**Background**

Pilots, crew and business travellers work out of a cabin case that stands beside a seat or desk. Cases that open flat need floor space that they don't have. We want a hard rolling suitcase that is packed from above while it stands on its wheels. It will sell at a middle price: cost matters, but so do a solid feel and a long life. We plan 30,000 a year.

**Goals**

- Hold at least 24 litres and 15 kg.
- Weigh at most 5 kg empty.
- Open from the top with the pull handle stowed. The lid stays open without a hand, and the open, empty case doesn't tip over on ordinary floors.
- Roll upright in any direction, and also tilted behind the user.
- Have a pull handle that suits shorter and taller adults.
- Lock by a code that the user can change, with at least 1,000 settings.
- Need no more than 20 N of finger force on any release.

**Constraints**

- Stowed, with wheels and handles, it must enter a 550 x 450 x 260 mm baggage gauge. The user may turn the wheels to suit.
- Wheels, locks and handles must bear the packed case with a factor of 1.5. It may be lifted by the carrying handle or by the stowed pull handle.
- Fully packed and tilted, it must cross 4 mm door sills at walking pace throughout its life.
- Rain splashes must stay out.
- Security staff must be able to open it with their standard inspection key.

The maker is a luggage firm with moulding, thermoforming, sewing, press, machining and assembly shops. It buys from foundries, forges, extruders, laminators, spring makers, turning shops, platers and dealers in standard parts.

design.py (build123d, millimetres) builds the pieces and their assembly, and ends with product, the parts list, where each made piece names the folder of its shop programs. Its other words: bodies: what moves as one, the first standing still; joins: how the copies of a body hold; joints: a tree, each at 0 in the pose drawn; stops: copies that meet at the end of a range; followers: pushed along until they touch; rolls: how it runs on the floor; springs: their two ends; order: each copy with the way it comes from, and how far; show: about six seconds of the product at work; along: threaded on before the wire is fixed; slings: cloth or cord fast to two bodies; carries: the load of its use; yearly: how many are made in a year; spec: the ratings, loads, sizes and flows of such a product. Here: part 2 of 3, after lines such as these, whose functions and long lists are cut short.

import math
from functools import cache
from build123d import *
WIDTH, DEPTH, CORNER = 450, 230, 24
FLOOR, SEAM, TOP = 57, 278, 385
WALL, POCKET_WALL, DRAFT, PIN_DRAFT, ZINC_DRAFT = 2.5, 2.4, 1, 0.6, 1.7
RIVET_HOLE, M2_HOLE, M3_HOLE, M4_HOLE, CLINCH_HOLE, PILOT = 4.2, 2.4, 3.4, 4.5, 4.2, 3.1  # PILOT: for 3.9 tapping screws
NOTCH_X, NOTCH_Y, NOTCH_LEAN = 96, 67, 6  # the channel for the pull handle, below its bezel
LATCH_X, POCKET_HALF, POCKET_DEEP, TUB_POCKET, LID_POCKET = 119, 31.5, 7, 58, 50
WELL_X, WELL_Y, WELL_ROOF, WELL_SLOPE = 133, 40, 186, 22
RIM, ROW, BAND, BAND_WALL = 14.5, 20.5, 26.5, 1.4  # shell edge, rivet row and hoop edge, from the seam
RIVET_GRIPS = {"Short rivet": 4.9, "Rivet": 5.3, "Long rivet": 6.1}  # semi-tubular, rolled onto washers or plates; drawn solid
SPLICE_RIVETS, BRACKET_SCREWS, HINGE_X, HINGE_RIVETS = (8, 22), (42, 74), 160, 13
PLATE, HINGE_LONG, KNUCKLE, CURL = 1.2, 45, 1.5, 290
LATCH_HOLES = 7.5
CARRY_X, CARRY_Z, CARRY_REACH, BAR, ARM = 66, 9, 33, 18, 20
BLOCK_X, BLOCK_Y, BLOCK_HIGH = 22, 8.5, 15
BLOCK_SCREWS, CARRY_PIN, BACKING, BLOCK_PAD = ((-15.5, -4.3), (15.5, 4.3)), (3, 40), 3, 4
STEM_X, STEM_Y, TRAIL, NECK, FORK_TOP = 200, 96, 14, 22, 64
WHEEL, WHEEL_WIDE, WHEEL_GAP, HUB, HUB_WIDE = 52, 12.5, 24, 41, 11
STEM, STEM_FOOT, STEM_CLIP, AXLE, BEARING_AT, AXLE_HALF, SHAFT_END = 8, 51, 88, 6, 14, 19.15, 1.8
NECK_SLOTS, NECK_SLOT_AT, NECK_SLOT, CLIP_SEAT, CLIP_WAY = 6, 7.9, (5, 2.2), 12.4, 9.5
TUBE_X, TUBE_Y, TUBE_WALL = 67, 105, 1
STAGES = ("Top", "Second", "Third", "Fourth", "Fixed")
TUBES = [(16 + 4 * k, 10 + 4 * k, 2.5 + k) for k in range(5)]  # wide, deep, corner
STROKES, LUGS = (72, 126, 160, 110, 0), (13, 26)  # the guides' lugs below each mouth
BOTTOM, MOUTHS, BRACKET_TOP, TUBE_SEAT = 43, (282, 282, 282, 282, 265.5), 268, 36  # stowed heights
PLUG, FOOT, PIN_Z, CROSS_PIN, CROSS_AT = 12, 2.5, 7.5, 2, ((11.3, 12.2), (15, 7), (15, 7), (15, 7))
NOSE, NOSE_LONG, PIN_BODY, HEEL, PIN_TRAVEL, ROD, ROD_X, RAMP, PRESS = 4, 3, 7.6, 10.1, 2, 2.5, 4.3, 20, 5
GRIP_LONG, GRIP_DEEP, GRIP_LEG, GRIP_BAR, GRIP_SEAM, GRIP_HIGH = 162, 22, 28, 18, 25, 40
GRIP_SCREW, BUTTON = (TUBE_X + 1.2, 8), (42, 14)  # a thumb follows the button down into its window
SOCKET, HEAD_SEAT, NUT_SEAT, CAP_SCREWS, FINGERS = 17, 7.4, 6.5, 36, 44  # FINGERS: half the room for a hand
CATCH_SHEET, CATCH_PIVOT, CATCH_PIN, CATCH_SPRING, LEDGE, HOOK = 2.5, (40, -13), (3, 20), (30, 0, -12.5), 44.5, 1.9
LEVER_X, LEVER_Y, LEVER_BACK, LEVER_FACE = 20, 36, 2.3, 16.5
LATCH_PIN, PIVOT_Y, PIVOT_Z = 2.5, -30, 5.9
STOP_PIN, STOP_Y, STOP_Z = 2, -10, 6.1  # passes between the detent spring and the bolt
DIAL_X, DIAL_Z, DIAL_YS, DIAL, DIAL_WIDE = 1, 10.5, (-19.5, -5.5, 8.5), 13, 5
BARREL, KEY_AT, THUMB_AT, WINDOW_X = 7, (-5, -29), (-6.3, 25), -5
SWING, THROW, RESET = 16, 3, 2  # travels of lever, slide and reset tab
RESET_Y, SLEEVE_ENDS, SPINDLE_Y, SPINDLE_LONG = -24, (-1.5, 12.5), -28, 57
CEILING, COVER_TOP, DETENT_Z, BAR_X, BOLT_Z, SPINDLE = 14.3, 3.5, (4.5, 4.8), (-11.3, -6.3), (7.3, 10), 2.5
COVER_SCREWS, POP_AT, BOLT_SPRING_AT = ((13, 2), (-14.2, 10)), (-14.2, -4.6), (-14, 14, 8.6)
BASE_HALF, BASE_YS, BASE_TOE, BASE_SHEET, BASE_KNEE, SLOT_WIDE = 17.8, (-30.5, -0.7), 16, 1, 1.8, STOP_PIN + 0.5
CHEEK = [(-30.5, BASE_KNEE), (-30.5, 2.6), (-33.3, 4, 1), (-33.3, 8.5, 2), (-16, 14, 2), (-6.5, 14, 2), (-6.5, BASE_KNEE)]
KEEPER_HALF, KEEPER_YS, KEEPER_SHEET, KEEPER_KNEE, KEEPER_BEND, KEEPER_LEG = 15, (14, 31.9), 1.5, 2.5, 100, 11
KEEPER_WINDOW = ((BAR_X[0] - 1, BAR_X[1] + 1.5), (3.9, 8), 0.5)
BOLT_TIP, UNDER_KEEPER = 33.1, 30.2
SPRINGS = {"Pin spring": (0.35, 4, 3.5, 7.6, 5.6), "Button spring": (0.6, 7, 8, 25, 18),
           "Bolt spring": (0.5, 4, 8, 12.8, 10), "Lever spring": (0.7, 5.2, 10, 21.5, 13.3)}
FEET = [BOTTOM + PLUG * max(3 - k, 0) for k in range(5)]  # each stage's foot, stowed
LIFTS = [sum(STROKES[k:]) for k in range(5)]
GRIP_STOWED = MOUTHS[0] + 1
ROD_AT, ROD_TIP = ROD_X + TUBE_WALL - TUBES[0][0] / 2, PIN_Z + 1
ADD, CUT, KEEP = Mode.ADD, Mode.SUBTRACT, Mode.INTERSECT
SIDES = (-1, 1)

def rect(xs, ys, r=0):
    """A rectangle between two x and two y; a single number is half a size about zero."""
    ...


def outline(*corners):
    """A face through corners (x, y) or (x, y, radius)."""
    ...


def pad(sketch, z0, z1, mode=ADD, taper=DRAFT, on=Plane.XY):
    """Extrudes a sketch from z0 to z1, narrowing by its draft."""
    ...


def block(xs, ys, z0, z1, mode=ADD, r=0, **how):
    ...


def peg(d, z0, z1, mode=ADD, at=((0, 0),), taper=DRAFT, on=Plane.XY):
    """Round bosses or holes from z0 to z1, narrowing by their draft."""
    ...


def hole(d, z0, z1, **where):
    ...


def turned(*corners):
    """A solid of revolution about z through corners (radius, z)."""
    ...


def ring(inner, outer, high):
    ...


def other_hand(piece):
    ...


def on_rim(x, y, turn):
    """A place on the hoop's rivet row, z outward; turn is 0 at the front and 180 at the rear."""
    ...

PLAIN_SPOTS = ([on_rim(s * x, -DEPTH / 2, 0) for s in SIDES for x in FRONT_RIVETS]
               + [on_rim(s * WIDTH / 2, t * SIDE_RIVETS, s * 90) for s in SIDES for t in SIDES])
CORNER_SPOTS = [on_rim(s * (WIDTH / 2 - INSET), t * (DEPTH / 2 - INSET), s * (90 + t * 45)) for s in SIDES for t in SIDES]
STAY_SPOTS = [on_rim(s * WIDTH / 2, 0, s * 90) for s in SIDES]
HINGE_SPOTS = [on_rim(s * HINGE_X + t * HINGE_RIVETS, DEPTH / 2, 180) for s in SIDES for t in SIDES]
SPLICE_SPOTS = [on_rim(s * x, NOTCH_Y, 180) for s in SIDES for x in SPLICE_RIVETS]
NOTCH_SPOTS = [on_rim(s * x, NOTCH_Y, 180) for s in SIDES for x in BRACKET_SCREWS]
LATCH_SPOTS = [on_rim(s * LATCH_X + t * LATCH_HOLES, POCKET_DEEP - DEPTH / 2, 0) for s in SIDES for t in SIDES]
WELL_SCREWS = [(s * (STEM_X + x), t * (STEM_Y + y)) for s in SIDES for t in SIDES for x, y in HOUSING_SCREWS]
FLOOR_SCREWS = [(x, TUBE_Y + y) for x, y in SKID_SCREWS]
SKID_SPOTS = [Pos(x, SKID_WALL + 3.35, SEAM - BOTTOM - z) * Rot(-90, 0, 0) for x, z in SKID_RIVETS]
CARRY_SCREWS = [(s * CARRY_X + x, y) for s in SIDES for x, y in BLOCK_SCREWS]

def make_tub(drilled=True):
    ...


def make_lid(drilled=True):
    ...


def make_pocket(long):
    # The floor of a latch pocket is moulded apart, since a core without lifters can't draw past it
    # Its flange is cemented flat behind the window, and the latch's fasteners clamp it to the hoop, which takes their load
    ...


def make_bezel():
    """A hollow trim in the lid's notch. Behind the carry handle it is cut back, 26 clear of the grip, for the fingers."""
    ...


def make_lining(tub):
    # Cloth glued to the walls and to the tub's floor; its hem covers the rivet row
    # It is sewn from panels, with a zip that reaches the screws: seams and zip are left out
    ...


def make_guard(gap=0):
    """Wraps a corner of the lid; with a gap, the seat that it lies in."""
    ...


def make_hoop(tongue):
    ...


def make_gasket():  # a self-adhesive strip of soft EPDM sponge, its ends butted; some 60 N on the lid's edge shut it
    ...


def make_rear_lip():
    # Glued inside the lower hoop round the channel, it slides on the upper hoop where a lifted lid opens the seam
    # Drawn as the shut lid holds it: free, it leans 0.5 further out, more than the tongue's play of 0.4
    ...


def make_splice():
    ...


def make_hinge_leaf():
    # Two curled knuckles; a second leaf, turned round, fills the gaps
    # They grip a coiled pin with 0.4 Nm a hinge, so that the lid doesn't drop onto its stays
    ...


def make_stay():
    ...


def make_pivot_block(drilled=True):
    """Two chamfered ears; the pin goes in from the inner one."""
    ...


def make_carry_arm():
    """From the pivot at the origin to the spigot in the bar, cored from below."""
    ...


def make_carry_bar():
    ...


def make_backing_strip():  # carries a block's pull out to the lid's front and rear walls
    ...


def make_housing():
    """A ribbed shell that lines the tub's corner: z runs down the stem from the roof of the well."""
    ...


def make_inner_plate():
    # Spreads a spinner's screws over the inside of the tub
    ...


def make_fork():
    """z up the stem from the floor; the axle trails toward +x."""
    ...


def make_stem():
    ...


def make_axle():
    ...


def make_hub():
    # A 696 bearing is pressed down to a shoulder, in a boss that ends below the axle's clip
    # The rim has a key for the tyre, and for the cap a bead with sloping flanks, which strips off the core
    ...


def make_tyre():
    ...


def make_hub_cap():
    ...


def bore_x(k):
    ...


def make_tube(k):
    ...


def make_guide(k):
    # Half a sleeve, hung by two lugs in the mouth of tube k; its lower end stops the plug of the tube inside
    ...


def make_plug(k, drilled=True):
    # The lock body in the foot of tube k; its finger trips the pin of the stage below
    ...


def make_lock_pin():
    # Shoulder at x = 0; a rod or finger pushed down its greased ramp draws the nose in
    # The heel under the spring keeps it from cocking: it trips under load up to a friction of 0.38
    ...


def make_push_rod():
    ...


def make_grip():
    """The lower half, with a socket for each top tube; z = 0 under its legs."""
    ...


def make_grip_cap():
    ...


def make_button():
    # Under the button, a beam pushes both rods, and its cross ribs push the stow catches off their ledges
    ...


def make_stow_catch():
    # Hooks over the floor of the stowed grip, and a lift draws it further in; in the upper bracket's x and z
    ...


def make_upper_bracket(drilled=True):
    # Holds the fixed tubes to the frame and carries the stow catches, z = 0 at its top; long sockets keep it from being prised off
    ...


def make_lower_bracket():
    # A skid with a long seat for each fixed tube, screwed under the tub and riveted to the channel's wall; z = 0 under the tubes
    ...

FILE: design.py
# Latch

def dial_slots():
    with BuildPart() as p:
        block((-6, 8), DIAL_WIDE / 2 + 0.3, 13, 19, taper=2)
        pad(outline((-7, 12), (9, 12), (6.5, 20), (-1.3, 20), (-1.4, 16.7), (-7, 14.4)), -5, 5, KEEP, taper=0, on=Plane.XZ)
    return [Pos(0, y) * p.part for y in DIAL_YS]

def make_lever(drilled=True):
    with BuildPart() as p:
        block(LEVER_X, LEVER_Y, LEVER_BACK, LEVER_FACE, r=3)
        fillet(p.edges().group_by(Axis.Z)[-1], 2)
        block((-12.5, 4), LEVER_Y - 0.5, LEVER_FACE - 1.5, LEVER_FACE + 1, r=3, taper=30)
        block(LEVER_X - 1.6, LEVER_Y - 1.8, LEVER_BACK, CEILING, CUT, r=1.4, taper=ZINC_DRAFT)
        fillet(p.edges().filter_by_position(Axis.Z, CEILING - 0.01, CEILING + 0.01), 0.5)
        lead = outline((LEVER_Y - 0.4, LEVER_BACK), (LEVER_Y - 2, LEVER_BACK + 2.6), (LEVER_Y - 2, LEVER_BACK))  # gathers the keeper
        pad(lead, -KEEPER_HALF - 1, KEEPER_HALF + 1, CUT, taper=0, on=Plane.YZ)
        groove = [(0.1, -40), (0.1, 14), (2.6, 19), (2.6, 40)]  # runs past the dials, and jogs beside the thumb button
        pad(outline(*groove, *[(x + 6.8, y) for x, y in groove[::-1]]), LEVER_FACE + 1.2, CEILING + 0.8, CUT, taper=20)
        # Guides for bolt and slide, the bolt spring's bed and seat, cradles for the dial spindle, seats for the cover
        for xs, ys, z in (((-13, -11.4), (-18, -12), BOLT_Z[0]), ((-13, -11.4), (27, UNDER_KEEPER), BOLT_Z[0]), ((-6.2, -4.5), (-10.4, -8.3), BOLT_Z[0]),
                          ((-6.2, -4.5), (3.6, 5.7), BOLT_Z[0]), ((-15, -13), (13, 23), 10.8), ((-19, -11.4), (11.5, 14.15), COVER_TOP),
                          ((-2.1, 4.1), (26.5, UNDER_KEEPER), 9.3), ((-1.2, 4.1), (-29.4, RESET_Y - 1.5), 9.3), ((12, 14), (-19, -14), DETENT_Z[1]),
                          ((8, 14), (-35, -32.5), COVER_TOP), ((14, 19), (27, 29), COVER_TOP)):
            block(xs, ys, CEILING, z, taper=ZINC_DRAFT)
        peg(5.4, CEILING, DETENT_Z[1], at=COVER_SCREWS[:1], taper=ZINC_DRAFT)
        peg(5.4, CEILING, COVER_TOP, at=COVER_SCREWS[1:], taper=ZINC_DRAFT)
        peg(3.5, CEILING, 8, at=[POP_AT], taper=ZINC_DRAFT)
        peg(BARREL + 3, CEILING, 11, at=[KEY_AT], taper=ZINC_DRAFT)
        peg(BARREL - 0.6, 10, 20, CUT, at=[KEY_AT], taper=2)
        block((DIAL_X - 1.35, DIAL_X + 1.35), (SPINDLE_Y - 0.2, SPINDLE_Y + SPINDLE_LONG + 0.3), 9, DIAL_Z + 1.25, CUT)
        block((DIAL_X + 0.3, DIAL_X + 4.2), (RESET_Y - 3, RESET_Y + RESET + 0.1), 18, CEILING - 0.8, CUT, taper=0)  # a pen's tip reaches the reset tab
        add(dial_slots(), mode=CUT)
        peg(3.8, 18, 14, CUT, at=[(WINDOW_X, y) for y in DIAL_YS], taper=5)
        x, y = THUMB_AT
        block((x - 3.75, x + 3.75), (y - 3.6 - THROW, y + 3.6), 14, 18, CUT, r=2.2)
        if drilled:
            hole(BARREL, 10, 20, at=[KEY_AT])
            hole(2, 3, 9.5, at=COVER_SCREWS)  # M2
            hole(1.6, 9.5, 11, at=COVER_SCREWS)
            hole(LATCH_PIN, -21, 21, at=[(PIVOT_Y, PIVOT_Z)], on=Plane.YZ)
            hole(STOP_PIN, -21, 21, at=[(STOP_Y, STOP_Z)], on=Plane.YZ)
    return p.part


def make_latch_cover():
    with BuildPart() as p:
        block(16.5, (-33.8, 30.5), LEVER_BACK, COVER_TOP, r=1)
        # A rail behind the bolt and a guide beside it; posts behind its spring, the spindle's ends and the detent spring
        for xs, ys, z in (((-11, -6), (-7, 30), BOLT_Z[0] - 0.15), ((-6.3, -4.3), (12, 16.5), 9.5), ((-15, -13.4), (15, 23), 6.4),
                          ((0, 2), (27, 29.2), DIAL_Z - 1.3), ((0, 2), (-28, -25.9), DIAL_Z - 1.3), ((11.5, 15.5), (-21, 10), DETENT_Z[0])):
            block(xs, ys, COVER_TOP, z, taper=2)
        hole(M2_HOLE, 0, 5, at=COVER_SCREWS)
        hole(7.4, 0, 4.4, at=[(s * LATCH_HOLES, -ROW) for s in SIDES])
        hole(9, 0, 4.4, at=[(s * LATCH_HOLES, ROW + 0.5) for s in SIDES])  # clears the keeper's rivets while the lid still rides on the gasket
        block((-20, POP_AT[0] + 2.9), (POP_AT[1] - 3.2, POP_AT[1] + 3.2), 0, 5, CUT, r=2.8, taper=0)
    return p.part


SLOT = [Vector(PIVOT_Y, PIVOT_Z) + Vector(STOP_Y - PIVOT_Y, STOP_Z - PIVOT_Z).rotate(Axis.Z, angle) for angle in (0.6, SWING - 0.6)]


def make_latch_base():  # a channel whose cheeks carry the pivot pin, with a slot for the stop pin
    with BuildPart() as p:
        pad(rect(BASE_HALF, (0, 20), BASE_KNEE), -CHEEK[-1][0], -BASE_YS[0], taper=0, on=Plane.XZ)
        pad(rect(BASE_HALF - BASE_SHEET, (BASE_SHEET, 30), BASE_KNEE - BASE_SHEET), 0, 40, CUT, taper=0, on=Plane.XZ)
        block(20, 40, BASE_KNEE, 30, CUT, taper=0)
        block(BASE_TOE, BASE_YS, 0, BASE_SHEET, taper=0)
        for s in SIDES:
            pad(outline(*CHEEK), s * (BASE_HALF - BASE_SHEET), s * BASE_HALF, taper=0, on=Plane.YZ)
        with BuildSketch(Plane.YZ):
            SlotCenterPoint((SLOT[0] + SLOT[1]) / 2, SLOT[1], SLOT_WIDE)
            with Locations((PIVOT_Y, PIVOT_Z)):
                Circle(LATCH_PIN / 2 + 0.1)
        extrude(amount=20, both=True, mode=CUT)
        hole(CLINCH_HOLE, 0, BASE_SHEET, at=[(s * LATCH_HOLES, -ROW) for s in SIDES])
    return p.part


def make_keeper():  # its tongue slopes down: the closing lever draws the lid from 2.8 high onto the gasket
    knee = Axis((0, KEEPER_YS[1], KEEPER_KNEE), (1, 0, 0))
    with BuildPart() as tongue, Locations((0, KEEPER_YS[1])):
        block(KEEPER_HALF, (0, KEEPER_LEG), 0, KEEPER_SHEET, taper=0)
        fillet(tongue.edges().filter_by(Axis.Z).group_by(Axis.Y)[-1], 2)
        pad(rect(*KEEPER_WINDOW), 0, KEEPER_SHEET, CUT, taper=0)
    with BuildPart() as p:
        block(KEEPER_HALF, KEEPER_YS, 0, KEEPER_SHEET, taper=0)
        fillet(p.edges().filter_by(Axis.Z).group_by(Axis.Y)[0], 2)
        revolve(p.faces().sort_by(Axis.Y)[-1], knee, KEEPER_BEND)
        add(tongue.part.rotate(knee, KEEPER_BEND))
        hole(RIVET_HOLE, 0, KEEPER_SHEET, at=[(s * LATCH_HOLES, ROW) for s in SIDES])
    return p.part


def make_bolt():
    # From its foot: a toe for the key's cam, ears for the spring and the slide, and a tip with a lead-in
    # Bolt and slide are light, so that a drop doesn't throw them: they stir at 150 g, the bolt of a locked latch at 380
    (x0, x1), spigot = BAR_X, [BOLT_SPRING_AT[0] + s * 0.55 for s in SIDES]
    with BuildPart() as p:
        pad(outline((x0, -30.9), (-5, -30.9), (-5, -28.55), (-8.4, -28.55), (-8.4, -22.5), (x1, -22.5), (x1, 24), (-3, 24), (-3, 27), (x1, 27),
                    (x1, BOLT_TIP), (x0, BOLT_TIP), (x0, 26.5), (-16.3, 26.5), (-16.3, 24), (spigot[0], 24), (spigot[0], 22.5), (spigot[1], 22.5),
                    (spigot[1], 24), (x0, 24)), BOLT_Z[1], BOLT_Z[0])
        pad(outline((BOLT_TIP - 2.6, 7), (BOLT_TIP + 0.4, 10), (BOLT_TIP + 0.4, 7)), -20, 0, CUT, taper=0, on=Plane.YZ)
    return p.part


def make_slide():
    # Behind the thumb button, three teeth pass the code sleeves only through their notches
    (x0, x1), (x, y), back = BAR_X, THUMB_AT, BOLT_Z[1] + 0.2
    with BuildPart() as p:
        pad(outline((x0, -16), (x1, -16), (x1, 17.5), (-2.3, 17.5), (-2.3, UNDER_KEEPER), (x0, UNDER_KEEPER)), back, CEILING - 0.2)
        for tooth in DIAL_YS:
            for tip, high in ((DIAL_X - 2.6, 1.2), (DIAL_X - 4, 3.5)):
                block((x1 - 1, tip), (tooth + 5.7, tooth + 8.5), back, back + high)
        block((x - 3.5, x + 3.5), (y - 3.5, y + 3.5), CEILING - 0.2, LEVER_FACE + 2, r=2)
        block((x - 2, x + 2), (y - 2, y + 2), LEVER_FACE + 2, LEVER_FACE + 1.3, CUT, r=1, taper=30)
        block((x - 2.5, x + 2), (y - 5, y + 2), back, CEILING - 1.6, CUT, r=1)
        block((x - 1.7, x + 1.7), (y - 1.7, y + 1.7), back, LEVER_FACE - 0.3, CUT, r=1)
        block((x1 + 0.2, -2.3), (27, UNDER_KEEPER), back, BOLT_Z[0])
    return p.part


def make_dial():
    """Ten flats for the detent spring, a tick on each, and ten flared notches for the sleeve's lug."""
    with BuildSketch() as rim:
        RegularPolygon(DIAL / 2, 10)
    with BuildPart() as p:
        for s in SIDES:
            pad(rim.sketch, 0, s * DIAL_WIDE / 2, taper=0)
        hole(5, -3, 3)
        with PolarLocations(0, 10):
            block((2, 3.8), 0.5, DIAL_WIDE / 2, DIAL_WIDE / 2 - 1.6, CUT, taper=0)
            block((1.9, 4), 0.7, DIAL_WIDE / 2, DIAL_WIDE / 2 - 0.35, CUT, taper=30)
            block(0.4, (DIAL / 2 - 0.6, DIAL), -3, 3, CUT, taper=0)
    return p.part


def make_code_sleeve():
    # Keyed to its dial by a pointed lug, which finds its notch from 9 degrees
    # Its flange has one tapered notch for the slide's tooth, which holds the lifted sleeve within 6
    face = DIAL_WIDE / 2
    with BuildPart() as p:
        peg(7.4, face, 5.2)
        block((-6, -2), (-1.25, 0.65), 5.2, face, CUT, taper=6)
        pad(outline((-0.4, face), (0.4, face), (0.4, face - 0.9), (0.1, face - 1.45), (-0.1, face - 1.45), (-0.4, face - 0.9)), 2, 3.6, taper=0, on=Plane.YZ)
        for end in SLEEVE_ENDS:
            peg(4.8, face, end, taper=PIN_DRAFT)
            peg(SPINDLE + 0.2, face, end, CUT, taper=-PIN_DRAFT)
    return p.part


def make_reset_tab():
    # At the right code it lifts the sleeves out of the dials onto the slide's teeth, and a new code is dialled
    with BuildPart() as p:
        pad(outline((-2.4, -2.4, 2), (2.4, -2.4, 2), (4, 1), (4, 4.5, 0.4), (0.5, 4.5, 0.4), (0.5, 3.4), (-2.4, 2.4, 1.5)), 0, 1.5, taper=0)
        peg(4.7, 0, RESET_Y - DIAL_YS[0] - SLEEVE_ENDS[0], taper=0)  # a long hub, so that it doesn't cock on the spindle
        hole(SPINDLE + 0.25, -5, 2)
    return p.part


DETENT = [(15.5, DIAL_YS[0] - 1.75), (15.5, DIAL_YS[2] + 1.75),
          *[c for y in DIAL_YS[::-1] for c in ((10.5, y + 1.75), (-1.5, y + 1.75), (-1.5, y - 1.75), (10.5, y - 1.75))][1:-1]]


def make_detent_spring():  # a leaf under each dial
    with BuildPart() as p:
        pad(outline(*DETENT), *DETENT_Z, taper=0)
        hole(M2_HOLE, 4, 5, at=COVER_SCREWS[:1])
    return p.part


def make_spindle():
    return ring(0, SPINDLE, SPINDLE_LONG)


def make_spring(name):
    wire, outer, _, _, fitted = SPRINGS[name]
    return ring(outer - 2 * wire, outer, fitted)


# Bought parts

def make_key_barrel():  # pressed in up to its bezel; its ribs are drawn plain
    r, face = BARREL / 2 + 0.02, LEVER_FACE + 1
    return turned((2.55, 11.1), (r, 11.1), (r, face), (r + 0.4, face), (r + 0.4, face + 0.5), (2.85, face + 0.5), (2.85, 17), (2.55, 17))


def make_key_plug():
    with BuildPart() as p:
        add(turned((0, 10.2), (3.2, 10.2), (3.2, 11.05), (2.5, 11.05), (2.5, 17.05), (2.8, 17.05), (2.8, 17.8), (0, 17.8)))
        peg(2, 10.2, 7.6, at=[(-1.5, 1.5)], taper=0)
        block(0.45, 1.8, 18, 12, CUT, taper=0)
    return p.part


def make_rivet(d, grip):
    r, head, high = d / 2, 0.875 * d, 0.6 * d
    return turned((0, high), (head, high, high - 0.1), (head, 0), (r, 0), (r, -grip), (head, -grip), (head, -grip - high, high - 0.1), (0, -grip - high))

def make_screw(d, long, head, high, point):
    with BuildPart() as p:
        add(turned((0, high), (head / 2, high, high / 2), (head / 2, 0), (d / 2, 0), (d / 2, point - long), ((d - point) / 2, -long), (0, -long)))
        with PolarLocations(0, 2, angular_range=180):
            block(d / 2, d / 9, high, high / 3, CUT)
    return p.part

def make_pan_head(d, long):
    return make_screw(d, long, *{2: (4, 1.6), 3: (5.6, 2.4), 4: (8, 3.1)}[d], d / 8)


def make_tapping(d, long):
    return make_screw(d, long, 1.9 * d, 0.83 * d, 0.8 * d)


def make_lock_nut():
    with BuildPart() as p:
        with BuildSketch():
            RegularPolygon(2.75, 6, major_radius=False)
            Circle(1.5, mode=CUT)
        extrude(amount=2.4)
        add(turned((1.5, 2.4), (2.6, 2.4), (2.2, 4), (1.5, 4)))
    return p.part


def make_clinch_nut():
    return turned((1.5, -0.9), (2.1, -0.9), (2.1, 0), (3.15, 0), (3.15, 1.5), (1.5, 1.5))


def make_clip(groove, outer, thick):
    with BuildPart() as p:
        add(ring(groove, outer, thick))
        block((0, outer), 0.42 * groove, 0, 1, CUT, taper=0)
    return p.part


def make_outer_ring():
    return turned((4.7, 0.3), (6.5, 0.3), (6.5, 0), (7.5, 0), (7.5, 5), (6.5, 5), (6.5, 4.7), (4.7, 4.7))


def make_spring_pin(d, long):  # ISO 8750, as fitted; free, it is 0.15 to 0.3 larger than its hole
    return ring(0.55 * d, d, long)


# Places

UP = Pos(0, 0, SEAM)
DOWN = UP * Rot(0, 180, 0)
HALVES = (DOWN, UP)
OVER, ALONG_X, ALONG_Y = Rot(180, 0, 0), Rot(0, 90, 0), Rot(-90, 0, 0)
HINGE_Y = DEPTH / 2 + BAND_WALL + PLATE + KNUCKLE
RIVETS = {"Short rivet": [DOWN * at for at in PLAIN_SPOTS] + [UP * at for at in PLAIN_SPOTS + NOTCH_SPOTS],
          "Rivet": [half * at for half in HALVES for at in CORNER_SPOTS + SPLICE_SPOTS],
          "Long rivet": [half * at for half in HALVES for at in STAY_SPOTS + [h * Pos(0, 0, PLATE) for h in HINGE_SPOTS]]
          + [UP * at * Pos(0, 0, KEEPER_SHEET) for at in LATCH_SPOTS] + [DOWN * at for at in SKID_SPOTS]}
BRACKET_HEADS = [DOWN * at * Pos(0, 0, -BAND_WALL - WALL - 1) for at in NOTCH_SPOTS]
WASHERS = [at * Pos(0, 0, -RIVET_GRIPS[name]) for name, start, end in (  # the tub's, the lid's, the brackets'
    ("Short rivet", 0, 10), ("Rivet", 0, 4), ("Long rivet", 0, 16), ("Rivet", 8, 12), ("Short rivet", 10, 24), ("Long rivet", 16, 18))
    for at in RIVETS[name][start:end]] + BRACKET_HEADS
BLOCK_HEADS = [Pos(x, y, TOP - BLOCK_PAD - BACKING - 0.5) for x, y in CARRY_SCREWS]
LATCHES = [Pos(s * LATCH_X, POCKET_DEEP - DEPTH / 2 - BAND_WALL, SEAM) * Rot(90, 0, 0) for s in SIDES]
LATCH_HEADS = [at * Pos(s * LATCH_HOLES, -ROW, -BAND_WALL - POCKET_WALL - 0.5) for at in LATCHES for s in SIDES]
DIALS = [at * Pos(DIAL_X, y, DIAL_Z) * ALONG_Y for at in LATCHES for y in DIAL_YS]
RESET_SPRINGS = [at * Pos(0, 0, SLEEVE_ENDS[1]) for at in DIALS[2::3]]
BOLT_SPRINGS = [at * Pos(BOLT_SPRING_AT) * ALONG_Y for at in LATCHES]
LEVER_SPRINGS = [at * Pos(*POP_AT, BASE_SHEET) for at in LATCHES]
BLOCKS = [Pos(s * CARRY_X, 0, TOP) * Rot(0, 0, 90 - 90 * s) for s in SIDES]
CORNERS = ((-1, 1), (1, -1), (1, 1), (-1, -1))
STEMS = [Pos(s * STEM_X, t * STEM_Y) for s, t in CORNERS]
HOUSINGS = [stem * Pos(0, 0, SEAM - WELL_ROOF) * Rot(0, 180, 90 - 90 * t) for stem, (s, t) in zip(STEMS, CORNERS)]
WHEELS = [stem * Pos(TRAIL, 0, WHEEL / 2) * Rot(90 * s, 0, 0) for stem in STEMS for s in SIDES]
LEGS = [[Pos(s * TUBE_X, TUBE_Y, FEET[k] + LIFTS[k]) * Rot(0, 0, 90 - 90 * s) for s in SIDES] for k in range(5)]
GUIDES = [[leg * Pos(0, 0, MOUTHS[k] - FEET[k]) * Rot(0, 0, turn) for leg in LEGS[k] for turn in (0, 180)] for k in range(5)]
CROSS_PINS = [[leg * Pos(bore_x(k) + CROSS_AT[k][0], -TUBES[k][1] / 2, CROSS_AT[k][1]) * ALONG_Y for leg in LEGS[k]] for k in range(4)]
PINS = [leg * Pos(bore_x(k), 0, PIN_Z) for k in range(4) for leg in LEGS[k]]
PIN_SPRINGS = [at * Pos(PIN_BODY, 0) * ALONG_X for at in PINS]
GRIP = Pos(0, TUBE_Y, GRIP_STOWED + LIFTS[0])
BUTTON_SPRING = GRIP * Pos(0, 0, GRIP_BAR + 2.2)
BRACKET = Pos(0, TUBE_Y, BRACKET_TOP)
CATCHES = [BRACKET * Rot(0, 0, 90 - 90 * s) for s in SIDES]
CATCH_SPRINGS = [at * Pos(CATCH_SPRING) for at in CATCHES]
CATCH_PINS = [BRACKET * Pos(s * CATCH_PIVOT[0], -4.5, CATCH_PIVOT[1]) * ALONG_Y for s in SIDES]

if __name__ == "__main__":
    guard, splice, leaf, stay, pivot_block = make_guard(), make_splice(), make_hinge_leaf(), make_stay(), make_pivot_block()
    arm, housing, inner_plate, fork = make_carry_arm(), make_housing(), make_inner_plate(), make_fork()
    stem, axle, hub, tyre, hub_cap = make_stem(), make_axle(), make_hub(), make_tyre(), make_hub_cap()
    tubes, plugs = [make_tube(k) for k in range(5)], [make_plug(k) for k in range(4)]
    guides, cross_pins = {k: make_guide(k) for k in range(1, 5)}, [make_spring_pin(CROSS_PIN, deep) for _, deep, _ in TUBES]
    lock_pin, catch, rod, coils = make_lock_pin(), make_stow_catch(), make_push_rod(), {s: make_spring(s) for s in SPRINGS}
    lever, cover, base, keeper, bolt = make_lever(), make_latch_cover(), make_latch_base(), make_keeper(), make_bolt()
    slide, dial, sleeve, detent = make_slide(), make_dial(), make_code_sleeve(), make_detent_spring()
    rivets, washer, screw = [make_rivet(4, grip) for grip in RIVET_GRIPS.values()], ring(4.3, 9, 0.8), make_tapping(3.9, 13)
    assembly = Compound(children=[
        DOWN * make_tub(),  # Tub-1
        UP * make_lid(),  # Lid-1
        *[DOWN * Pos(s * LATCH_X, -DEPTH / 2) * make_pocket(TUB_POCKET) for s in SIDES],  # Tub pocket
        *[UP * Pos(s * LATCH_X, -DEPTH / 2) * make_pocket(LID_POCKET) for s in SIDES],  # Lid pocket
        UP * make_bezel(),  # Bezel-1
        DOWN * make_lining(tub=True),  # Tub lining-1
        UP * make_lining(tub=False),  # Lid lining-1
        *[UP * Rot(0, 0, turn) * guard for turn in (0, 180)],  # Left guard
        *[UP * Rot(0, 0, turn) * other_hand(guard) for turn in (0, 180)],  # Right guard
        DOWN * make_hoop(False),  # Lower hoop-1
        UP * make_hoop(True),  # Upper hoop-1
        DOWN * make_gasket(),  # Gasket-1
        UP * make_rear_lip(),  # Rear lip-1
        *[half * on_rim(0, NOTCH_Y, 180) * Pos(0, 0, -RIVET_GRIPS["Rivet"]) * splice for half in HALVES],  # Splice plate
        *[half * on_rim(s * HINGE_X, DEPTH / 2, 180) * Pos(0, -ROW) * leaf for half in HALVES for s in SIDES],  # Hinge leaf
        *[Pos(s * HINGE_X - HINGE_LONG / 2, HINGE_Y, SEAM) * ALONG_X * make_spring_pin(2 * KNUCKLE + 0.04, HINGE_LONG) for s in SIDES],  # Hinge pin
        *[UP * Rot(0, 0, turn) * Pos(WALL + 0.3 - WIDTH / 2, 0) * Rot(90, 0, 0) * stay for turn in (0, 180)],  # Stay
        *[at * rivets[0] for at in RIVETS["Short rivet"]],  # Short rivet
        *[at * rivets[1] for at in RIVETS["Rivet"]],  # Rivet
        *[at * rivets[2] for at in RIVETS["Long rivet"]],  # Long rivet
        *[at * washer for at in WASHERS],  # Washer
        *[at * pivot_block for at in BLOCKS],  # Pivot block
        *[at * Pos(-BLOCK_X, 0, CARRY_Z) * ALONG_X * make_spring_pin(*CARRY_PIN) for at in BLOCKS],  # Carry pin
        Pos(-CARRY_X, 0, TOP + CARRY_Z) * other_hand(arm),  # Left carry arm-1
        Pos(CARRY_X, 0, TOP + CARRY_Z) * arm,  # Right carry arm-1
        Pos(ARM / 2 - CARRY_X, CARRY_REACH, TOP + CARRY_Z) * ALONG_X * make_carry_bar(),  # Carry bar-1
        *[Pos(s * CARRY_X, 0, TOP - BLOCK_PAD - BACKING) * make_backing_strip() for s in SIDES],  # Backing strip
        *[DOWN * Pos(x, y, WELL_ROOF - WALL - 2) * OVER * screw for x, y in WELL_SCREWS],  # Screw
        *[Pos(x, y, FLOOR + WALL) * screw for x, y in FLOOR_SCREWS],  # Screw
        *[at * OVER * screw for at in BRACKET_HEADS],  # Screw
        *[at * OVER * make_pan_head(4, 14) for at in BLOCK_HEADS],  # Block screw
        *[at * ring(4.3, 9, 0.5) for at in BLOCK_HEADS],  # Block washer
        *[at * housing for at in HOUSINGS[:2]],  # Right housing
        *[at * other_hand(housing) for at in HOUSINGS[2:]],  # Left housing
        *[at * Rot(0, 0, 90 * (i > 1)) * Pos(0, 0, -WALL - 2) * inner_plate for i, at in enumerate(HOUSINGS)],  # Inner plate
        *[at * fork for at in STEMS],  # Fork
        *[at * stem for at in STEMS],  # Stem
        *[at * Pos(0, 0, FORK_TOP) * ring(8.4, 16, 1.6) for at in STEMS],  # Thrust washer
        *[at * Pos(0, 0, STEM_CLIP) * Rot(0, 0, 90 + 90 * s) * make_clip(7, 14, 0.9) for at, (s, t) in zip(STEMS, CORNERS)],  # Stem clip
        *[at * axle for at in WHEELS[::2]],  # Axle
        *[at * Pos(0, 0, AXLE_HALF) * make_clip(5, 11, 0.7) for at in WHEELS[::2]],  # Axle clip
        *[at * Pos(0, 0, BEARING_AT) * ring(6, 8.9, 5) for at in WHEELS],  # Bearing inner ring
        *[at * Pos(0, 0, BEARING_AT) * make_outer_ring() for at in WHEELS],  # Bearing outer ring
        *[at * Pos(0, 0, WHEEL_GAP / 2) * hub for at in WHEELS],  # Hub
        *[at * Pos(0, 0, WHEEL_GAP / 2) * tyre for at in WHEELS],  # Tyre
        *[at * Pos(0, 0, WHEEL_GAP / 2) * hub_cap for at in WHEELS],  # Hub cap
        BRACKET * make_upper_bracket(),  # Upper bracket-1
        *[at * Pos(0, CATCH_SHEET / 2) * Rot(90, 0, 0) * catch for at in CATCHES],  # Stow catch
        *[at * make_spring_pin(*CATCH_PIN) for at in CATCH_PINS],  # Catch pin
        Pos(0, TUBE_Y, BOTTOM) * make_lower_bracket(),  # Lower bracket-1
        *[at * tubes[0] for at in LEGS[0]],  # Top tube
        *[at * tubes[1] for at in LEGS[1]],  # Second tube
        *[at * tubes[2] for at in LEGS[2]],  # Third tube
        *[at * tubes[3] for at in LEGS[3]],  # Fourth tube
        *[at * tubes[4] for at in LEGS[4]],  # Fixed tube
        *[at * guides[1] for at in GUIDES[1]],  # Second guide
        *[at * guides[2] for at in GUIDES[2]],  # Third guide
        *[at * guides[3] for at in GUIDES[3]],  # Fourth guide
        *[at * guides[4] for at in GUIDES[4]],  # Fixed guide
        *[at * plugs[0] for at in LEGS[0]],  # Top plug
        *[at * plugs[1] for at in LEGS[1]],  # Second plug
        *[at * plugs[2] for at in LEGS[2]],  # Third plug
        *[at * plugs[3] for at in LEGS[3]],  # Fourth plug
        *[at * cross_pins[0] for at in CROSS_PINS[0]],  # Top cross pin
        *[at * cross_pins[1] for at in CROSS_PINS[1]],  # Second cross pin
        *[at * cross_pins[2] for at in CROSS_PINS[2]],  # Third cross pin
        *[at * cross_pins[3] for at in CROSS_PINS[3]],  # Fourth cross pin
        *[at * lock_pin for at in PINS],  # Lock pin
        *[at * coils["Pin spring"] for at in PIN_SPRINGS],  # Pin spring
        *[at * Pos(ROD_AT, 0, ROD_TIP) * rod for at in LEGS[0]],  # Push rod
        GRIP * make_grip(),  # Grip-1
        GRIP * make_grip_cap(),  # Grip cap-1
        GRIP * make_button(),  # Button-1
        BUTTON_SPRING * coils["Button spring"],  # Button spring-1
        *[GRIP * Pos(s * GRIP_SCREW[0], -HEAD_SEAT, GRIP_SCREW[1]) * Rot(90, 0, 0) * make_pan_head(3, 18) for s in SIDES],  # Grip screw
        *[GRIP * Pos(s * GRIP_SCREW[0], NUT_SEAT, GRIP_SCREW[1]) * ALONG_Y * make_lock_nut() for s in SIDES],  # Grip nut
        *[GRIP * Pos(s * CAP_SCREWS, 0, GRIP_SEAM - 3) * OVER * make_tapping(2.9, 9.5) for s in SIDES],  # Cap screw
        *[at * base for at in LATCHES],  # Latch base
        *[at * keeper for at in LATCHES],  # Keeper
        *[at * lever for at in LATCHES],  # Latch lever
        *[at * cover for at in LATCHES],  # Latch cover
        *[at * bolt for at in LATCHES],  # Latch bolt
        *[at * slide for at in LATCHES],  # Release slide
        *[at * detent for at in LATCHES],  # Detent spring
        *[at * dial for at in DIALS],  # Dial
        *[at * sleeve for at in DIALS],  # Code sleeve
        *[at * coils["Pin spring"] for at in RESET_SPRINGS],  # Pin spring
        *[at * Pos(DIAL_X, RESET_Y, DIAL_Z) * Rot(90, 0, 0) * make_reset_tab() for at in LATCHES],  # Reset tab
        *[at * Pos(DIAL_X, SPINDLE_Y, DIAL_Z) * ALONG_Y * make_spindle() for at in LATCHES],  # Dial spindle
        *[at * coils["Bolt spring"] for at in BOLT_SPRINGS + CATCH_SPRINGS],  # Bolt spring
        *[at * coils["Lever spring"] for at in LEVER_SPRINGS],  # Lever spring
        *[at * Pos(KEY_AT) * make_key_barrel() for at in LATCHES],  # Key barrel
        *[at * Pos(KEY_AT) * make_key_plug() for at in LATCHES],  # Key plug
        *[at * Pos(-LEVER_X, PIVOT_Y, PIVOT_Z) * ALONG_X * make_spring_pin(LATCH_PIN, 2 * LEVER_X) for at in LATCHES],  # Latch pin
        *[at * Pos(-LEVER_X, STOP_Y, STOP_Z) * ALONG_X * make_spring_pin(STOP_PIN, 2 * LEVER_X) for at in LATCHES],  # Stop pin
        *[at * Pos(x, y, LEVER_BACK) * OVER * make_pan_head(2, 6) for at in LATCHES for x, y in COVER_SCREWS],  # Cover screw
        *[at * Pos(s * LATCH_HOLES, -ROW, BASE_SHEET) * make_clinch_nut() for at in LATCHES for s in SIDES],  # Clinch nut
        *[at * OVER * make_pan_head(3, 8) for at in LATCH_HEADS],  # Latch screw
        *[at * ring(3.2, 7, 0.5) for at in LATCH_HEADS],  # Latch washer
    ])


# The product

X, Y, Z = Vector(1, 0, 0), Vector(0, 1, 0), Vector(0, 0, 1)
PAIR = (1, 2)


def copies(name, first, last):
    return [f"{name}-{i}" for i in range(first, last + 1)]


def each(i, *names):
    return [f"{name}-{i}" for name in names]


def both(*names):
    return each(1, *names) + each(2, *names)


def made(material, finish, *names, **more):
    return {name: {"folder": name.lower().replace(" ", "_"), "material": material, "finish": finish, **more} for name in names}


def joint(name, kind, on, at, axis, ends=None, **more):
    return {"name": name, "type": kind, "on": on, "moves": name, "at": at.position, "axis": axis, **({"range": ends} if ends else {}), **more}


def coil(copy, at, fixed, moving):
    long = SPRINGS[copy.rpartition("-")[0]][-1]
    return {"copy": copy, "from": [fixed, at.position], "to": [moving, (at * Pos(0, 0, long)).position]}


def put(names, way=None, travel=40, **more):
    return {"put": [names] if isinstance(names, str) else names, **({"from": way, "travel": travel} if way else {}), **more}


def group(name, steps, way=None, travel=40, **more):
    return [{"group": name, "steps": steps}, put("@" + name, way, travel, **more)]


def riveted(name, first, last):
    rows = {}
    for i in range(first, last + 1):
        rows.setdefault(tuple(round(v, 4) for v in RIVETS[name][i - 1].z_axis.direction), []).append(f"{name}-{i}")
    return [put(names, way, 15) for way, names in rows.items()]

def spinner_steps(i):  # fork and tyres are moulded in place, not pushed on
    s = CORNERS[i - 1][0]
    steps = [put(f"Stem-{i}"), put(f"Fork-{i}", -Z), put(f"Thrust washer-{i}", Z), put(HOUSING_NAMES[i - 1], Z, 60),
             put(f"Stem clip-{i}", path=[[CLIP_WAY * s, 0, 0], [0, 0, 20]])]
    for j, way in ((2 * i - 1, Y), (2 * i, -Y)):
        steps += group(f"wheel {j}", [put(f"Hub-{j}"), put(f"Tyre-{j}", way), put(each(j, "Bearing inner ring", "Bearing outer ring"), way)], way, 60)
    return steps + [put(f"Axle-{i}", -Y, 70), put(f"Axle clip-{i}", path=[[-8, 0, 0], [0, 40, 0]]), put(f"Hub cap-{2 * i - 1}", Y), put(f"Hub cap-{2 * i}", -Y)]

def leg_steps(i, k=4):
    """Each tube, with its guides, goes down over the stages inside it; their lock pin is held in meanwhile."""
    out, name = X * SIDES[i - 1], STAGES[k]
    steps = [put(f"{name} tube-{i}")]
    if k:
        guided = steps + [put(f"{name} guide-{2 * i - j}", path=[out * (2 * j - 1) * 1.2, Z * 140]) for j in (1, 0)]
        steps = leg_steps(i, k - 1) + group(f"{name} sleeved {i}", guided, Z, 900, aside={PIN_NAMES[2 * k + i - 3]: out * NOSE_LONG})
    if k == 4:
        return steps
    pin = PIN_NAMES[2 * k + i - 1]
    lock = [put(f"{name} plug-{i}"), put(f"Pin spring-{2 * k + i}", -out), put(pin, -out)]
    return lock + group(f"{name} stages {i}", steps, Z, 20, aside={pin: out * NOSE_LONG}) + [put(f"{name} cross pin-{i}", Y)]


def latch_steps(i):
    stack = [put(f"Dial spindle-{i}"), put(f"Reset tab-{i}", Z, 60),
             *[put(f"{name}-{j}", Z, 60) for j in range(3 * i - 2, 3 * i + 1) for name in ("Dial", "Code sleeve")], put(f"Pin spring-{8 + i}", Z)]
    return [put(f"Latch lever-{i}"), put(each(i, "Key barrel", "Key plug"), -Y), put(f"Release slide-{i}", Y),
            *group(f"sprung bolt {i}", [put(f"Latch bolt-{i}"), put(f"Bolt spring-{i}", -Z, 60)], Y), *group(f"dials {i}", stack, Y),
            *[put(c, Y) for c in each(i, "Detent spring", "Latch cover", "Lever spring")], put(copies("Cover screw", 2 * i - 1, 2 * i), Y),
            *group(f"base {i}", [put(f"Latch base-{i}"), put(copies("Clinch nut", 2 * i - 1, 2 * i), -Y)], Y), put(each(i, "Latch pin", "Stop pin"), X, 50)]


HOUSING_NAMES = copies("Right housing", 1, 2) + copies("Left housing", 1, 2)
PIN_NAMES = copies("Lock pin", 1, 8)
TRIPS = ["Push rod", *[f"{name} plug" for name in STAGES[:3]]]
SLIDES = [f"{name.lower()} stage" for name in STAGES[:4]]
STOWED = {"button": -PRESS, **{name: -stroke for name, stroke in zip(SLIDES, STROKES)}}
SPARE = 1.7  # this far before the button or a stage bottoms, the next pin has left its notch and rides on the tube
TRIPPED = [{name: STOWED[name] + SPARE for name in ["button", *SLIDES[:k]]} for k in range(4)]
LID_OPEN = 92  # open and empty, the case stands to 12 degrees, but only to 4 with its rear spinners turned inward; 2 kg packed make that 11
PAYLOAD, PACKED = 150, 190  # newtons
GREY, DARK = "#7f8081 plastic", "#55575a plastic"
BODY_STEPS = [
    put("Tub-1"), put(copies("Tub pocket", 1, 2), path=[Y * 15, Z * 80]), put("Lower hoop-1", Z),
    put("Splice plate-1", Z), put(copies("Hinge leaf", 1, 2), Y), put(copies("Washer", 1, 14) + copies("Washer", 17, 20), Z),
    *riveted("Short rivet", 1, 10), *riveted("Rivet", 1, 8), *riveted("Long rivet", 3, 6),
    *[step for i in range(1, 5) for step in group(f"spinner {i}", spinner_steps(i), -Z, 60)],
    put(copies("Inner plate", 1, 4), Z, 220), put(copies("Screw", 1, 12), Z, 220),
    *group("pull handle", [
        put("Lower bracket-1"), *[step for i in PAIR for step in group(f"leg {i}", leg_steps(i), Z)],
        *group("bracket and catches", [put("Upper bracket-1"), put(copies("Bolt spring", 3, 4), -Z), put(copies("Stow catch", 1, 2), -Z, 70),
                                       put(copies("Catch pin", 1, 2), Y)], Z, 560),
        put("Grip-1", Z), put(copies("Grip nut", 1, 2), Y), put(copies("Grip screw", 1, 2), -Y), put("Button spring-1", Z),
        *group("button and rods", [put("Button-1"), put(copies("Push rod", 1, 2), -Z)], Z, 260),
        put("Grip cap-1", Z), put(copies("Cap screw", 1, 2), -Z)], Y, 90),
    put(copies("Screw", 13, 15), path=[Z * 16, -Y * 20, Z * 230]), put(copies("Washer", 49, 54), path=[-Y * 20, Z * 220]),
    put(copies("Screw", 16, 19), path=[-Y * 20, Z * 40]), *riveted("Long rivet", 17, 18),
    *[put(copies(name, 1, 4), path=[Y * 20, Z * 100]) for name in ("Latch washer", "Latch screw")],
    put("Gasket-1", Z, 560), put("Rear lip-1", path=[-Y * 20, Z * 80]), put(copies("Stay", 1, 2), Z, 150), put(copies("Washer", 15, 16), path=[Y * 20, Z * 70]), *riveted("Long rivet", 1, 2),
    put("Tub lining-1", Z, 760), put(copies("Washer", 21, 22), path=[Y * 20, Z * 70]),
    *group("lid unit", [
        put("Lid-1"), put(copies("Lid pocket", 1, 2), path=[Y * 15, -Z * 80]), put(["Bezel-1", *copies("Left guard", 1, 2), *copies("Right guard", 1, 2)], Z),
        *group("carry unit", [put("Carry bar-1"), put("Left carry arm-1", -X), put("Right carry arm-1", X), put(copies("Pivot block", 1, 2), -Z),
                              put("Carry pin-1", X, 42), put("Carry pin-2", -X, 42)], Z),
        put(copies("Backing strip", 1, 2), -Z, 120), *[put(copies(name, 1, 4), -Z, 120) for name in ("Block washer", "Block screw")],
        put("Upper hoop-1", -Z), put(copies("Keeper", 1, 2), -Y), put(copies("Hinge leaf", 3, 4), Y), put("Splice plate-2", -Z),
        put(copies("Washer", 23, 26) + copies("Washer", 31, 48), -Z), put(copies("Washer", 27, 30), path=[Y * 5, -Z * 40]),
        *riveted("Short rivet", 11, 24), *riveted("Rivet", 9, 16), *riveted("Long rivet", 9, 16), put("Lid lining-1", -Z, 120)], Z, 560),
    put("Hinge pin-1", -X, 100), put("Hinge pin-2", X, 100), *riveted("Long rivet", 7, 8),
]

product = {
    "name": "Top-opening rolling cabin case",
    "yearly": 30000,
    "pieces": {
        **made("PC-ABS", GREY, "Tub", "Lid", "Tub pocket", "Lid pocket"),
        **made("fabric", "black fabric", "Tub lining", "Lid lining", "Stay"),
        **made("aluminium 5052-H32", "#898a8b anodised", "Left guard", "Right guard"),
        **made("aluminium 5052-H32", "aluminium", "Backing strip"),
        **made("aluminium 6063-T6", "#898a8b anodised", "Lower hoop", "Upper hoop", "Carry bar"),
        **made("aluminium 6063-T6", "black anodised", *[f"{name} tube" for name in STAGES]),
        **made("foam", "black rubber", "Gasket"),
        **made("steel DC01", "zinc steel", "Splice plate", "Keeper"),
        **made("structural steel S355", "zinc steel", "Hinge leaf", "Latch base", "Stow catch"),
        **made("cold-heading steel C10C", "zinc steel", "Axle"),
        **made("bolt steel 23MnB4", "zinc steel", "Stem"),
        **made("stainless steel 304", "stainless steel", "Push rod", "Dial spindle", *SPRINGS),
        **made("stainless spring steel 301", "stainless steel", "Detent spring", flexible=True),
        **made("zinc", "#55575a paint", "Pivot block"),
        **made("PA6-GF30", DARK, "Left carry arm", "Right carry arm", "Left housing", "Right housing"),
        **made("PA6-GF30", "black plastic", "Fork", "Inner plate", "Latch bolt"),
        **made("PP", "black plastic", "Hub"),
        **made("TPU", "black rubber", "Tyre", "Rear lip"),
        **made("ABS", "#636466 plastic", "Hub cap"),
        **made("ABS", DARK, "Grip", "Grip cap", "Button", "Upper bracket", "Lower bracket", "Bezel"),
        **made("acetal (POM)", "black plastic", "Dial", "Reset tab", "Release slide",
               *[f"{name} guide" for name in STAGES[1:]], *[f"{name} plug" for name in STAGES[:4]]),
        **made("zinc", "#707172 paint", "Latch lever"),
        **made("zinc", "zinc", "Latch cover", "Code sleeve", "Lock pin"),
        **{name: {"bought": f"RIVET 4x{grip}", "finish": "#6c6e70 nickel"} for name, grip in RIVET_GRIPS.items()},
        **{name: {"bought": part} for name, part in {
            "Washer": "ISO7089 M4", "Thrust washer": "ISO7089 M8", "Stem clip": "DIN6799 7", "Axle clip": "DIN6799 5",
            "Screw": "TAPPING 3.9x13", "Cap screw": "TAPPING 2.9x9.5", "Cover screw": "ISO7045 M2x6", "Block screw": "ISO7045 M4x14", "Latch screw": "ISO7045 M3x8",
            "Grip nut": "ISO10511 M3", "Clinch nut": "CLINCH M3", "Bearing inner ring": "BEARING 696", "Bearing outer ring": "BEARING 696",
            "Block washer": "DIN137 M4", "Latch washer": "DIN137 M3"}.items()},  # cover, block and latch screws also have a nylon locking patch
        **{name: {"bought": f"coiled spring pin ISO 8750 {d} x {long}", "material": "stainless steel 420", "finish": "stainless steel"}
           for name, (d, long) in {"Carry pin": CARRY_PIN, "Catch pin": CATCH_PIN, "Hinge pin": (round(2 * KNUCKLE), HINGE_LONG), "Latch pin": (LATCH_PIN, 2 * LEVER_X),
                                   "Stop pin": (STOP_PIN, 2 * LEVER_X), **{f"{name} cross pin": (CROSS_PIN, size[1]) for name, size in zip(STAGES[:4], TUBES)}}.items()},
        "Grip screw": {"bought": "ISO7045 M3x18", "finish": "blackened steel"},
        "Key barrel": {"bought": "inspection key cylinder 7 x 10", "finish": "#b8323c paint", "material": "zinc", "grams": 1},
        "Key plug": {"bought": "inspection key cylinder 7 x 10", "finish": "chrome", "material": "zinc", "grams": 1},
    },
    "bodies": {
        "case": ["Tub-1"],
        "lid": [*each(1, "Lid", "Bezel", "Upper hoop", "Lid lining"), "Splice plate-2", *copies("Hinge leaf", 3, 4),
                *copies("Short rivet", 11, 24), *copies("Rivet", 9, 16), *copies("Long rivet", 7, 16), *copies("Washer", 21, 48),
                *copies("Block screw", 1, 4), *copies("Block washer", 1, 4),
                *both("Lid pocket", "Left guard", "Right guard", "Pivot block", "Backing strip", "Carry pin", "Keeper")],
        "carry handle": each(1, "Carry bar", "Left carry arm", "Right carry arm"),
        **{f"swivel {i}": each(i, "Fork", "Stem", "Stem clip", "Thrust washer", "Axle", "Axle clip")
           + copies("Bearing inner ring", 2 * i - 1, 2 * i) for i in range(1, 5)},
        **{f"wheel {i}": each(i, "Hub", "Tyre", "Hub cap", "Bearing outer ring") for i in range(1, 9)},
        **{SLIDES[k]: both(f"{name} tube", f"{name} plug", f"{name} cross pin") + copies("Pin spring", 2 * k + 1, 2 * k + 2)
           + (copies(f"{name} guide", 1, 4) if k else each(1, "Grip", "Grip cap", "Button spring") + both("Grip screw", "Grip nut", "Cap screw"))
           for k, name in enumerate(STAGES[:4])},
        **{f"pin {i}": [pin] for i, pin in enumerate(PIN_NAMES, 1)},
        "button": ["Button-1", *copies("Push rod", 1, 2)],
        **{f"stow catch {i}": [f"Stow catch-{i}"] for i in PAIR},
        **{f"latch {i}": each(i, "Latch lever", "Latch cover", "Detent spring", "Dial spindle", "Key barrel", "Bolt spring") + [f"Pin spring-{8 + i}"]
           + each(i, "Latch pin", "Stop pin") + copies("Cover screw", 2 * i - 1, 2 * i) for i in PAIR},
        **{f"{name} {i}": [f"{piece}-{i}"] for i in PAIR
           for name, piece in (("bolt", "Latch bolt"), ("release", "Release slide"), ("key", "Key plug"), ("reset", "Reset tab"))},
        **{f"{piece.lower()} {i}": [f"{piece}-{i}"] for i in range(1, 7) for piece in ("Dial", "Code sleeve")},
    },
    "joins": [
        *[[copy, "Lid-1", "glue"] for copy in ["Lid lining-1", "Bezel-1", *both("Lid pocket", "Left guard", "Right guard")]],
        *[[copy, "Tub-1", "glue"] for copy in ["Tub lining-1", *both("Tub pocket")]], ["Gasket-1", "Lower hoop-1", "glue"], ["Rear lip-1", "Lower hoop-1", "glue"],
        *[[f"Long rivet-{i}", "Lower hoop-1" if i < 3 else "Upper hoop-1", "stake"] for i in (1, 2, 7, 8)],  # through the stays
        ["Left carry arm-1", "Carry bar-1", "glue"], ["Right carry arm-1", "Carry bar-1", "glue"],
        *[[f"{pin}-{i}", seat, "press"] for i in PAIR for pin, seat in (("Push rod", "Button-1"), ("Catch pin", "Upper bracket-1"), ("Hinge pin", f"Hinge leaf-{3 - i}"))],
        *[[*each(i, *pair), "press"] for i in PAIR
          for pair in (("Carry pin", "Pivot block"), ("Key barrel", "Latch lever"), *[(f"{n} cross pin", f"{n} {b}") for b in ("plug", "tube") for n in STAGES[:4]])],
        *[[*each(i, pin, "Latch lever"), "press"] for i in PAIR for pin in ("Latch pin", "Stop pin")],
        *[[f"Clinch nut-{i}", f"Latch base-{(i + 1) // 2}", "press"] for i in range(1, 5)],
        *[[*each(i, a, b), how] for i in range(1, 5) for a, b, how in (("Fork", "Stem", "overmould"), ("Stem clip", "Stem", "snap"), ("Axle clip", "Axle", "snap"))],
        *[[*each(i, a, "Hub"), how] for i in range(1, 9) for a, how in (("Tyre", "overmould"), ("Hub cap", "snap"), ("Bearing outer ring", "press"))],
    ],
